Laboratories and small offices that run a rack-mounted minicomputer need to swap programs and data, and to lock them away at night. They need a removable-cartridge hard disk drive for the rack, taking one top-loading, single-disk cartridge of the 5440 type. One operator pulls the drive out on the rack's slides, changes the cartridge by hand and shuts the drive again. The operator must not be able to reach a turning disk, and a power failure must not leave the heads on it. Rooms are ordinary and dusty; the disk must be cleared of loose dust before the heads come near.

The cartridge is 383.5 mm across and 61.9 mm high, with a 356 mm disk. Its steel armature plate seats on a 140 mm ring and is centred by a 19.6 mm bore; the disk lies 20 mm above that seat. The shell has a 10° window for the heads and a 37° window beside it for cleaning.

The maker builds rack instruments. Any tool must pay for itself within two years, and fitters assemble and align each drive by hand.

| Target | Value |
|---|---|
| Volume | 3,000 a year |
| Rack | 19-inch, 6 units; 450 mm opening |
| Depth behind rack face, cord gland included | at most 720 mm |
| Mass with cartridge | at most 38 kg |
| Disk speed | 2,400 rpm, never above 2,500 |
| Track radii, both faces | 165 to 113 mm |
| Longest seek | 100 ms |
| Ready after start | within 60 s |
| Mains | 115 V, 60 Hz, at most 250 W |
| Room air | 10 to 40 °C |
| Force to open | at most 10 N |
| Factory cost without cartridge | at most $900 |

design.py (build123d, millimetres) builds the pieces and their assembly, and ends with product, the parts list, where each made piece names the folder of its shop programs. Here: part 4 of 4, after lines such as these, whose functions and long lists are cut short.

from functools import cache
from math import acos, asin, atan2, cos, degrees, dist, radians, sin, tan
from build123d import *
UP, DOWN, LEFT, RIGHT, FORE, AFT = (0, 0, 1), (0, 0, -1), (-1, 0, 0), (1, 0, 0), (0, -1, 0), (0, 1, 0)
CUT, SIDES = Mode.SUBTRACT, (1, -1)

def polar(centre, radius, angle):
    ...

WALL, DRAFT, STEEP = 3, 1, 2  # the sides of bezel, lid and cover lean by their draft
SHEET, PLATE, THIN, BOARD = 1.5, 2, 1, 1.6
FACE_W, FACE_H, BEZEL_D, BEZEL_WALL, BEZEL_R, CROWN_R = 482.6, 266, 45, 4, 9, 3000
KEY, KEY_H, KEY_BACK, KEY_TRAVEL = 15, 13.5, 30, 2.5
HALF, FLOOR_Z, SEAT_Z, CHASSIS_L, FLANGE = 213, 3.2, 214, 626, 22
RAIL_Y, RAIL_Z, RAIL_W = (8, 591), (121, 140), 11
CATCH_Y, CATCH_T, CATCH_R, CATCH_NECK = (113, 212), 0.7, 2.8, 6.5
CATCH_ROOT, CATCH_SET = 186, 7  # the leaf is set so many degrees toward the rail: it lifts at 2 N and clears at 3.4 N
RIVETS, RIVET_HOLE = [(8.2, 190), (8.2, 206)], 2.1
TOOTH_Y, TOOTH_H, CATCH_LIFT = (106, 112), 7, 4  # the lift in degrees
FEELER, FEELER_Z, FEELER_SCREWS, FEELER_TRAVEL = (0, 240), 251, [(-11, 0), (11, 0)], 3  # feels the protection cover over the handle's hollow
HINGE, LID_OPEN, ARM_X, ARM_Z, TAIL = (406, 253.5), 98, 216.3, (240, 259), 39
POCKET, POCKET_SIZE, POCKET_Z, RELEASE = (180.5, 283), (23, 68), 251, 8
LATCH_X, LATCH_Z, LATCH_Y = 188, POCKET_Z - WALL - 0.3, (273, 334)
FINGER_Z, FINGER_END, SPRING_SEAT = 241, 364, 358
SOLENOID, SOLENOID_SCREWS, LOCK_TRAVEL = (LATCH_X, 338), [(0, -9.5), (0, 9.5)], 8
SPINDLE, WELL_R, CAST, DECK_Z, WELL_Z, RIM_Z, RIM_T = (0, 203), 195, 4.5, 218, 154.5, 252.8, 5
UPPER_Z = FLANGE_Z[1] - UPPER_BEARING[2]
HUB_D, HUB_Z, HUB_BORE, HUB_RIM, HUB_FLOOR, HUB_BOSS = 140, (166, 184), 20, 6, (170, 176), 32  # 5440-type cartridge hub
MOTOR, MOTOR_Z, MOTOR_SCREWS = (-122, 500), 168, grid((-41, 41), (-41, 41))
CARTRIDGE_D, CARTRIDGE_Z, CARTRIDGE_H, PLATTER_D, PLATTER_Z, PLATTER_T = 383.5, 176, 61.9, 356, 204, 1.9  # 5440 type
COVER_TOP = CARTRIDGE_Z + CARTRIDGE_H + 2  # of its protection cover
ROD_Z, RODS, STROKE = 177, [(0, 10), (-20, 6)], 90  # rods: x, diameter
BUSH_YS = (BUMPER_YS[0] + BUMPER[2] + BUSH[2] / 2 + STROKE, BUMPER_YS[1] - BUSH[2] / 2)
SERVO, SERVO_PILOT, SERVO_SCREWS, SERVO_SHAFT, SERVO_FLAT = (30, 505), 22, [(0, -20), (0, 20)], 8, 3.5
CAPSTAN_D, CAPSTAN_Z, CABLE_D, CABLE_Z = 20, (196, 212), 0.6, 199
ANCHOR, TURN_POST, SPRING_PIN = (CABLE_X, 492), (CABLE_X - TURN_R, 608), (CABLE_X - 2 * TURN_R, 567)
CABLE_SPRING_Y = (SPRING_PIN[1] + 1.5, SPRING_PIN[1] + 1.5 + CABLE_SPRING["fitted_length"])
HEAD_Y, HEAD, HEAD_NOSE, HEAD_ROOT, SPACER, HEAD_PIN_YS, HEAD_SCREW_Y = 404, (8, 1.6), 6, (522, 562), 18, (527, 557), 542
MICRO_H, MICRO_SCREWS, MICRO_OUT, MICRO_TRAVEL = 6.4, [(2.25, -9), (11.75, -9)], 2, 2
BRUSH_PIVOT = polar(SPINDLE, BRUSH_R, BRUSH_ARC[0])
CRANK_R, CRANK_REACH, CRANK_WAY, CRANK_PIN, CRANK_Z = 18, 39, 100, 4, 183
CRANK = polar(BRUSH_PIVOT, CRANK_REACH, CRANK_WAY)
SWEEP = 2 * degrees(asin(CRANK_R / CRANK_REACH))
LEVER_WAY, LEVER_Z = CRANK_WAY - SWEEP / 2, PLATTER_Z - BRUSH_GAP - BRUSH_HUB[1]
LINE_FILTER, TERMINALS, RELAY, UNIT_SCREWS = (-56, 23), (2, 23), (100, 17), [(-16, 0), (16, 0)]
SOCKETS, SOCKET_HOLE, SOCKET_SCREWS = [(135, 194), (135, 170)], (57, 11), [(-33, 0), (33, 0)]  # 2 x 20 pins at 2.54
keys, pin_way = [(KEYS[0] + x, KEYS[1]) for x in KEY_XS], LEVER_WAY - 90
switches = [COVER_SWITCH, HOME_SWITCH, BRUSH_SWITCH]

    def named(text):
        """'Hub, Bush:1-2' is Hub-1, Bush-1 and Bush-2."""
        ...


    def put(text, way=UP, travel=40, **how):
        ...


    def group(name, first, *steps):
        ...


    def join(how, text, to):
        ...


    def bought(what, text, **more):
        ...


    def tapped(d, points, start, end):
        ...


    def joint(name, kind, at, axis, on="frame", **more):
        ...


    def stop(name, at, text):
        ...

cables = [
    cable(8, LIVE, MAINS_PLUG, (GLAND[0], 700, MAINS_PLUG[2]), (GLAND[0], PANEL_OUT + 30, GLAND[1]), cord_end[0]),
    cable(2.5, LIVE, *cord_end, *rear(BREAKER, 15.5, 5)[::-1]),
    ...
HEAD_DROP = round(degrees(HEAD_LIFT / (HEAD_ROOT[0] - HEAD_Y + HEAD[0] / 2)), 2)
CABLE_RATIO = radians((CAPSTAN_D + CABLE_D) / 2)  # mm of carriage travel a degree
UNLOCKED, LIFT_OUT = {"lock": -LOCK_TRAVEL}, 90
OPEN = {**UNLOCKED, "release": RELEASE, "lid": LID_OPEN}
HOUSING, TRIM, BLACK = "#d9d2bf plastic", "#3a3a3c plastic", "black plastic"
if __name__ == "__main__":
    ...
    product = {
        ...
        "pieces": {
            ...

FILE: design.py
            **bought("line filter 250 V 6 A", "Line filter", finish="zinc steel", grams=90, threads=tapped(3, UNIT_SCREWS, 0, 8)),
            **bought("covered terminal block 250 V 10 A", "Terminal block", finish=BLACK, material="PA6", grams=30, threads=tapped(3, UNIT_SCREWS, 0, 8)),
            **bought("flange relay, contact 250 V 10 A, coil 12 V 0.5 W with diode", "Interlock relay", finish=BLACK, material="PA6", grams=20, threads=tapped(3, UNIT_SCREWS, 0, 8)),
            **bought("40-way terminator plug, 120 ohm a pair", "Terminator", finish=BLACK, grams=10),
            **bought("motor run capacitor 10 uF 250 V", "Motor capacitor", finish="aluminium", grams=60,
                     threads=[{"male": True, "d": 8, "pitch": 1.25, "from": [0, 0, 0], "to": [0, 0, -10]}]),
            **bought("snap-in rocker switch with circuit breaker 250 V 5 A", "Breaker", finish=BLACK, material="PA6", grams=10),
            **bought("40-way panel socket for ribbon cable, 2 x 20 at 2.54", "Interface socket", finish=BLACK, grams=20, threads=tapped(3, SOCKET_SCREWS, 0, 4)),
            **bought("cable clip 7", "Cable clip", finish="white plastic", material="PA6", grams=1),
            **bought("adhesive cable tie base 19 x 19", "Tie base", finish="white plastic", material="PA6", grams=1),
            **bought("printed self-adhesive warning label 29 x 18", "Warning label", finish="#f2c500 plastic", material="PC", grams=0.1),
            **bought("grommet 12 x 4.5", "Motor grommet", finish="black rubber", material="rubber", grams=1),
            **bought("moulded mains plug NEMA 5-15P", "Mains plug", finish=BLACK, material="PVC", grams=30),
            **bought("split grommet 12 x 1.5", "Wall grommet", finish="black rubber", material="rubber", grams=1),
            **bought("5440-type disk cartridge", "Cartridge shell", finish="clear", material="PC", grams=550, prop=True),
            **bought("5440-type disk cartridge", "Disk", finish="#8a4b24 paint", material="aluminium", grams=1000, prop=True),
            **bought("5440-type disk cartridge", "Armature plate", finish="zinc steel", material="steel", grams=230, prop=True),
            **bought("protection cover of a 5440-type cartridge", "Protection cover", finish="clear", material="PC", grams=290, prop=True),
        },
        "bodies": {
            "frame": [],
            "lid": named("Lid, Lid gasket, Hinge seal:1-2, Seam gasket, Right hinge arm, Left hinge arm, Hinge screw:1-4, Hinge shaft:1-2, Latch spring, Feeler switch, Feeler screw:1-2"),
            "feeler": named("Feeler plunger"),
            "release": named("Release slider, Latch, Latch screw, Short latch screw"),
            "lock": named("Lock plunger"),
            "motor": named("Motor shaft, Impeller, Impeller retainer, Motor pulley, Pulley set screw:2"),
            "spindle": named("Spindle shaft, Hub, Magnet, Upper bearing inner, Lower bearing inner, Pulley, Pulley set screw"),
            "cartridge": named("Cartridge shell, Protection cover"),
            "disk": named("Disk, Armature plate"),
            "capstan": named("Servo shaft, Capstan, Capstan set screw"),
            "carriage": named("Carriage, Bush:1-2, Rod shoe, Striker, Tension cable, Cable spring, Spring pin, Cable washer, Post washer, Cable screw:1-2, Tachometer rod, "
                              "Head spacer, Head arm:1-2, Load button:1-2, Gimbal:1-2, Head slider:1-2, Upper lead sleeve, Lower lead sleeve, Head pin:1-2, Head clamp, Head screw"),
            "crank": named("Brush motor shaft, Crank cam"),
            "brushes": named("Brush shaft, Brush arm:1-2, Brush tip:1-2, Brush lever"),
            "load": named("Push switch stem, Button cap"),
            "protect": named("Push switch stem:2, Button cap:4"),
            "cover switch": named("Switch button:1"), "home switch": named("Switch button:2"), "brush switch": named("Switch button:3"),
        },
        "joins": [
            *join("press", "Chassis nut:1-28, Side plate nut:1-2", "Chassis"), *join("press", "Wall nut:1-2", "Front wall"), *join("press", "Guard nut:1-2", "AC guard"),
            *join("press", "Standoff:1-4, Earth stud", "Power panel"), *join("press", "Standoff:5-8", "Bay cover"), *join("press", "Hinge barrel:1-2", "Baseplate"),
            *join("press", "Insert:1-4", "Bezel"),  # knurled, and melted in
            *join("press", "Upper bearing outer", "Spindle housing"), *join("press", "Hub, Upper bearing inner, Lower bearing inner", "Spindle shaft"),
            *join("press", "Impeller, Impeller retainer", "Motor shaft"),  # the retainer's teeth bite into the shaft
            *join("press", "Cam post nut:1-2", "Cam post"), *join("press", "Bush:1-2, Rod shoe, Striker, Spring pin", "Carriage"), *join("press", "Head pin:1-2", "Head spacer"),
            *join("press", "Crank cam", "Brush motor shaft"),
            *join("press", "Brush arm:1-2, Brush lever", "Brush shaft"),
            *[[cap, stem, "press"] for cap, stem in zip(named("Button cap:1-4"), named("Push switch stem, Unit plug, Lens socket, Push switch stem:2"))], *join("press", "Unit plug", "Unit socket"),
            *join("press", "Terminator", "Interface socket:2"),
            *join("solder", "Push switch:1-2, Unit socket, Lens socket", "Panel board"),
            *join("glue", "Tachometer rod", "Carriage"),  # screwed in with thread locker
            *join("glue", "Magnet", "Hub"), *join("glue", "Ground button", "Ground leaf"), *join("glue", "Lid gasket, Hinge seal:1-2, Seam gasket", "Lid"), *join("glue", "Seal gasket", "Seal cover"),
            *join("glue", "Cover gasket", "Rear cover"), *join("glue", "Duct seal", "Air duct"), *join("glue", "Servo seal", "Subplate"), *join("glue", "Tie base", "Bay cover"),
            *join("glue", "Home magnet", "Rod support:2"), *join("glue", "Warning label", "Side plate"), *[[f"Gimbal-{n}", f"Head arm-{n}", "weld"] for n in (1, 2)],
            *join("glue", "Port gasket, Board gasket, Harness seal", "Baseplate"), *join("glue", "Prefilter", "Prefilter holder"), *join("glue", "Filter band:1-2", "Filter"),
            *join("glue", "Exchanger tube:1-4", "Plenum"), *join("glue", "Plenum, Exchanger tube:1-4", "Front wall"), *join("glue", "Air duct", "Scroll"),  # a bead of sealant
            *[[f"{a}-{n}", f"{b}-{n}", "glue"] for a, b in (("Head slider", "Gimbal"), ("Brush tip", "Brush arm"), ("Bumper", "Rod support")) for n in (1, 2)],
            *join("glue", "Upper lead sleeve", "Head arm:1"), *join("glue", "Lower lead sleeve", "Head arm:2"),  # beads of flexible epoxy, as far as the arm's clamped root
            *join("snap", "Breaker", "Power panel"), *join("snap", "Motor grommet", "Baseplate"), *join("snap", "Wall grommet", "Front wall"), *join("snap", "Bearing circlip", "Spindle housing"),
            *join("rests", "Protection cover", "Cartridge shell"),
        ],
        "joints": [
            joint("lock", "slide", (*SOLENOID, DECK_Z), UP, range=[-LOCK_TRAVEL, 0]),
            joint("lid", "hinge", (0, *HINGE), LEFT, range=[0, LID_OPEN], after={**UNLOCKED, "release": RELEASE}, holds_by=named("Hinge barrel, Hinge shaft")),
            joint("feeler", "slide", (*FEELER, COVER_TOP), DOWN, on="lid", range=[0, FEELER_TRAVEL], after=OPEN),
            joint("release", "slide", (*POCKET, POCKET_Z), AFT, on="lid", range=[0, RELEASE], after=UNLOCKED),
            joint("motor", "hinge", (*MOTOR, MOTOR_Z), UP),
            joint("spindle", "hinge", (*SPINDLE, UPPER_Z), UP),
            # The cartridge's handle lifts shell and disk as one; they have a joint each, since only the disk turns
            joint("cartridge", "slide", (*SPINDLE, CARTRIDGE_Z), UP, range=[0, LIFT_OUT], comes_out=True, holds_by="hand", after=OPEN),
            joint("disk", "slide", (*SPINDLE, HUB_Z[1]), UP, on="spindle", range=[0, LIFT_OUT], comes_out=True, holds_by="hand", after={**OPEN, "cartridge": LIFT_OUT}),
            joint("capstan", "hinge", (*SERVO, CAPSTAN_Z[0]), UP, range=[0, STROKE / CABLE_RATIO]),
            joint("carriage", "slide", (RODS[0][0], BUSH_YS[0], ROD_Z), FORE, range=[0, STROKE]),
            joint("crank", "hinge", (*CRANK, CRANK_Z), UP),
            joint("brushes", "hinge", (*BRUSH_PIVOT, DECK_Z), UP, range=[0, SWEEP]),
            *[joint(name, "slide", (x, -KEY_BACK, z), AFT, range=[0, KEY_TRAVEL]) for name, (x, z) in zip(("load", "protect"), keys[::3])],
            *[joint(name, "slide", place.position, place.y_axis.direction, range=[0, MICRO_TRAVEL]) for name, place in zip(("cover switch", "home switch", "brush switch"), switches)],
        ],
        "stops": [stop("lid", 0, "Right hinge arm, Baseplate"), stop("lid", LID_OPEN, "Right hinge arm, Baseplate"), stop("release", 0, "Release slider, Lid"),
                  stop("release", RELEASE, "Release slider, Lid"), stop("carriage", 0, "Bush:2, Bumper:2"), stop("carriage", STROKE, "Bush, Bumper"),
                  stop("cartridge", 0, "Cartridge shell, Baseplate"), stop("disk", 0, "Armature plate, Hub")],  # the magnet pulls the armature on to the hub's rim, which drives it by friction
        "loops": [{"between": ["brushes", "crank"], "type": "slot", "at": [*polar(CRANK, CRANK_R, pin_way), LEVER_Z - WALL / 2], "axis": UP, "along": [*polar((0, 0), 1, LEVER_WAY), 0]}],
        "couples": [{"follows": "spindle", "drive": "motor", "between": named("Pulley, Motor pulley"), "belt": "Belt-1"},
                    {"follows": "carriage", "drive": "capstan", "ratio": CABLE_RATIO, "between": named("Tension cable, Capstan"), "friction": True}],
        "limbs": [{"name": f"{name.lower()} head", "of": f"Head arm-{n}", "box": [[-SPACER, HEAD_Y - HEAD_ROOT[0] - HEAD[0], 0], [SPACER, 0, SPACER]], "range": [0, HEAD_DROP],
                   "with": named(f"Load button:{n}, Gimbal:{n}, Head slider:{n}, {name} lead sleeve"), "at": [0, HEAD_ROOT[0], PLATTER_Z + side * SPACER / 2], "axis": [side, 0, 0]}
                  for n, name, side in ((1, "Upper", 1), (2, "Lower", -1))]
        + [{"name": name.lower(), "of": f"{name}-1", "box": [[-2 * RAIL_W, TOOTH_Y[0] - 1, RAIL_Z[0] - TOOTH_H], [2 * RAIL_W, CATCH_ROOT, RAIL_Z[1]]], "range": [0, CATCH_LIFT],
            "at": [side * (HALF + RIVETS[0][0]), CATCH_ROOT, RAIL_Z[0] + PLATE + CATCH_T], "axis": LEFT} for name, side in zip(("Right catch", "Left catch"), SIDES)],
        "followers": [{"joint": name, "between": pair, "toward": 1} for name, pair in (
            ("upper head", ["upper head", "Load cam-1"]), ("lower head", ["lower head", "Load cam-1"]), ("cover switch", named("Switch button:1, Latch")),
            ("home switch", named("Switch button:2, Carriage")), ("brush switch", named("Switch button:3, Brush arm")))],
        "springs": [{"copy": "Latch spring-1", "from": ["lid", [LATCH_X, SPRING_SEAT, FINGER_Z]], "to": ["release", [LATCH_X, LATCH_Y[1], FINGER_Z]]},
                    {"copy": "Cable spring-1", **{end: ["carriage", [SPRING_PIN[0], y, CABLE_Z]] for end, y in zip(("from", "to"), CABLE_SPRING_Y)}}],
        "cables": cables,
        "order": [
            {"put": ["Chassis-1"]},
            put("Chassis nut:1-5, Side plate nut:1-2", LEFT), put("Chassis nut:6-10", RIGHT), put("Chassis nut:17-20", AFT),
            *[{"put": named(nuts), "path": [[0, 0, -10], [side * 40, 0, 0], [0, 0, 40]]} for nuts, side in zip(("Chassis nut:11-13", "Chassis nut:14-16"), SIDES)],
            put("Chassis nut:21-24", FORE), put("Chassis nut:25-28"),
            group("right rail", "Right rail", put("Right catch"), put("Catch rivet:1-2")), put("@right rail", RIGHT), put("Rail screw:1-5", RIGHT),
            group("left rail", "Left rail", put("Left catch"), put("Catch rivet:3-4")), put("@left rail", LEFT), put("Rail screw:6-10", LEFT),
            put("Side plate, Clip screw:1-2", RIGHT), put("Side plate screw:1-2, Warning label", RIGHT), put("Cable clip:1-2", LEFT), put("Clip nut:1-2", LEFT),
            group("deck", "Baseplate",
                  put("Motor grommet", DOWN, 70), put("Port gasket", DOWN), put("Harness seal"),
                  # Each bearing is pressed by the ring that is tight; the finished spindle is balanced to G2.5
                  group("spindle", "Spindle housing", put("Upper shim"), group("shaft", "Spindle shaft", put("Upper bearing outer, Upper bearing inner", DOWN, 120)), put("@shaft", UP, 130),
                        put("Bearing circlip"), put("Preload spring", DOWN, 110), put("Lower shim", DOWN, 60), put("Lower bearing outer, Lower bearing inner", DOWN, 60),
                        put("Hub"), put("Magnet"), put("Sector transducer"), put("Transducer screw:1-2")),
                  put("@spindle", UP, 220), put("Spindle washer:1-3", UP, 110), put("Spindle screw:1-3", UP, 120),
                  put("Spindle motor, Motor shaft", UP, 220), put("Motor washer:1-4", UP, 100), put("Motor screw:1-4", UP, 110), put("Earth washer:3"), put("Earth screw"),

                  put("Impeller", DOWN, 100), put("Impeller retainer", DOWN, 60), put("Scroll", DOWN, 110), put("Scroll screw:1-3", DOWN, 120), put("Air duct", FORE, 450), put("Duct seal", FORE, 140),
                  put("Pulley, Motor pulley", DOWN), put("Pulley set screw:1-2", RIGHT), put("Belt", DOWN),

                  group("positioner", "Subplate",
                        put("Servo motor, Servo shaft", DOWN, 70), put("Servo screw:1-2", UP, 70), put("Servo seal", DOWN, 80), group("cam post", "Cam post", put("Cam post nut:1-2")), put("@cam post", UP, 70),
                        group("front support", "Rod support:1", put("Bumper:1", AFT)), group("rear support", "Rod support:2", put("Bumper:2, Home magnet", FORE)),
                        put("@front support", UP, 70), put("@rear support", UP, 70), put("Support screw:1-4, Subplate screw:3-4", DOWN, 100),
                        put("Switch:2, Switch button:2", UP, 60), put("Home switch screw:1-2", UP, 60),
                        group("carriage", "Carriage", put("Bush:1", FORE), put("Bush:2, Rod shoe, Striker", AFT), put("Spring pin")), put("@carriage", UP, 60), put("Guide rod, Steady rod", AFT, 230), put("Rod set screw:1-4", UP, 60),
                        put("Tachometer, Tachometer rod", FORE, 220), put("Subplate screw:1-2", DOWN, 100),
                        put("Capstan"), put("Capstan set screw", RIGHT), put("Tension cable"), put("Cable washer, Post washer"), put("Cable screw:1-2"), put("Cable spring"),
                        group("lower head", "Head arm:2", put("Load button:2"), put("Gimbal:2"), put("Head slider:2"), put("Lower lead sleeve", DOWN)), put("@lower head"),
                        group("spacer", "Head spacer", put("Head pin:1-2")), put("@spacer"), put("Load cam", RIGHT, 70), put("Cam screw", LEFT, 60),
                        group("upper head", "Head arm:1", put("Load button:1"), put("Gimbal:1", DOWN), put("Head slider:1", DOWN), put("Upper lead sleeve")),
                        put("@upper head"), put("Head clamp"), put("Head screw")),
                  put("@positioner", UP, 180), put("Positioner washer:1-6", UP, 110), put("Positioner screw:1-6", UP, 120),
                  group("brush unit", "Brush plate",
                        put("Brush motor, Brush motor shaft", DOWN, 50), put("Brush motor screw:1-2"), put("Crank cam", DOWN), put("Brush shaft", UP, 70),
                        group("upper brush", "Brush arm:1", put("Brush tip:1", DOWN)), put("@upper brush", DOWN, 50),
                        group("lower brush", "Brush arm:2", put("Brush tip:2")), put("@lower brush", DOWN, 50), put("Brush lever", DOWN),
                        put("Switch:3, Switch button:3", DOWN, 50), put("Switch screw:3-4", DOWN, 60), put("Switch:1, Switch button:1"), put("Switch screw:1-2"),
                        put("Lock solenoid, Lock plunger", DOWN, 70), put("Keeper"), put("Solenoid screw:1-2")),
                  put("@brush unit", UP, 100), put("Brush plate screw:1-2, Keeper screw:1-2", UP, 60)),
            put("@deck", UP, 180), put("Baseplate screw:1-6", UP, 60),
            group("access cover", "Access cover", put("Ground leaf"), put("Leaf rivet:1-2"), put("Ground button")), put("@access cover", DOWN, 60), put("Access screw:1-4", DOWN),
            group("front", "Front wall", put("Wall nut:1-2", AFT), put("Wall grommet", AFT), put("Plenum", AFT), put("Plenum screw:1-4", FORE), put("Exchanger tube:1-4", FORE, 140)),
            {"put": ["@front"], "path": [[0, 0, -2.5], [0, -140, 0]]}, put("Wall screw:1-4", FORE),  # slid in low, then lifted against the port gasket
            group("filter", "Filter", put("Filter band:1", LEFT), put("Filter band:2", RIGHT)), put("@filter", FORE, 140),
            group("seal", "Seal cover", put("Seal gasket", AFT)), put("@seal", FORE), put("Seal screw:1-2", FORE),
            group("prefilter", "Prefilter holder", put("Prefilter", AFT)), put("@prefilter", FORE), put("Holder screw:1-2", FORE),
            group("power panel", "Power panel",
                  put("Standoff:1-4, Earth stud, Breaker, Cord gland", AFT), put("Fan, Power supply, Line filter, Terminal block, Interlock relay, Interface socket:1-2, Motor capacitor, Gland nut, Earth washer", FORE, 70),
                  put("Fan screw:1-4, Unit screw:1-14, Capacitor nut", AFT), put("Earth nut, AC servo board", FORE, 70), put("Standoff screw:1-4, Earth washer:2", FORE, 70), put("Earth nut:2", FORE, 70),
                  group("guard", "AC guard", put("Guard nut:1-2", FORE)), put("@guard", FORE, 70), put("Guard screw:1-2", AFT)),
            put("@power panel", AFT, 80), put("Wall screw:5-8", AFT),
            group("read write", "Bay cover", put("Standoff:5-8", DOWN), put("Read write board, Tie base"), put("Standoff screw:5-8")), put("@read write", UP, 60),
            put("Shield box", UP, 60), put("Shield screw:1-3, Board gasket", UP, 60),
            group("servo board", "Heat sink", put("Thermal pad"), put("DC servo board"), put("Servo board screw:1-2")), put("@servo board", UP, 100), put("Servo board screw:3-6", UP, 60),
            put("Cartridge shell, Disk, Armature plate", UP, 100), put("Protection cover"),
            group("lid", "Lid", put("Hinge seal:1-2", DOWN, 50), put("Lid gasket", DOWN, 50), put("Right hinge arm, Left hinge arm", DOWN, 50), put("Hinge screw:1-4", DOWN, 50), put("Release slider"),
                  put("Seam gasket", DOWN, 50), put("Feeler switch, Feeler plunger", DOWN, 50), put("Feeler screw:1-2", DOWN, 50),
                  group("latch", "Latch", put("Latch spring", AFT)), put("@latch", DOWN, 50), put("Latch screw, Short latch screw", DOWN, 50)),
            {"put": ["@lid"], "path": [[0, 3, 0], [0, 0, 60]], "aside": {"Lock plunger-1": [0, 0, -LOCK_TRAVEL]}},
            put("Hinge barrel:1, Hinge shaft:1", LEFT), put("Hinge barrel:2, Hinge shaft:2", RIGHT),
            group("rear cover", "Rear cover", put("Logic board, Cover gasket", DOWN, 50), put("Board screw:1-4", DOWN, 50)), put("@rear cover", UP, 60), put("Cover screw:1-2", AFT),
            group("bezel", "Bezel", put("Insert:1-4", AFT),
                  group("panel", "Panel board", put("Push switch:1, Push switch stem:1", FORE), put("Push switch:2, Push switch stem:2", FORE), put("Unit socket, Lens socket", FORE),
                        put("Unit plug", FORE), put("Button cap:1-4", FORE)),
                  put("@panel", AFT, 60), put("Board screw:5-7", AFT)),
            put("@bezel", FORE, 60), put("Bezel screw:1-4", AFT), put("Mains plug, Terminator", AFT),
        ],
        "show": [
            {"move": {"lock": -LOCK_TRAVEL}, "seconds": 0.2}, {"move": {"release": RELEASE}, "seconds": 0.3}, {"move": {"lid": LID_OPEN, "feeler": FEELER_TRAVEL}, "seconds": 1.1},
            {"move": {"cartridge": LIFT_OUT, "disk": LIFT_OUT}, "seconds": 0.6}, {"move": {"cartridge": 0, "disk": 0}, "seconds": 0.6},
            {"move": {"load": KEY_TRAVEL, "release": 0}, "seconds": 0.2}, {"light": True, "seconds": 0.1},
            {"move": {"motor": 720, "crank": 360}, "seconds": 1.4, "steady": True}, {"move": {"motor": 1260, "capstan": STROKE / CABLE_RATIO}, "seconds": 1, "steady": True},
            {"move": {"motor": 1800, "capstan": 0, "release": RELEASE}, "seconds": 0.9, "steady": True}, {"move": {"lid": 0, "feeler": 0, "load": 0}, "seconds": 0.9}, {"move": {"release": 0}, "seconds": 0.2},
            {"move": {"lock": 0}, "seconds": 0.2},
        ],
        "stands": False,
        "mounted": named("Right rail, Left rail"),
        "spec": {"size": [FACE_W, None, FACE_H], "grams": 34000, "volts": 115, "watts": 200, "rpm": 2400,
                 "work": [{"drive": "capstan", "by": "motor", "out": "carriage", "travel": STROKE, "newtons": 5, "rated": 90}]},
    }
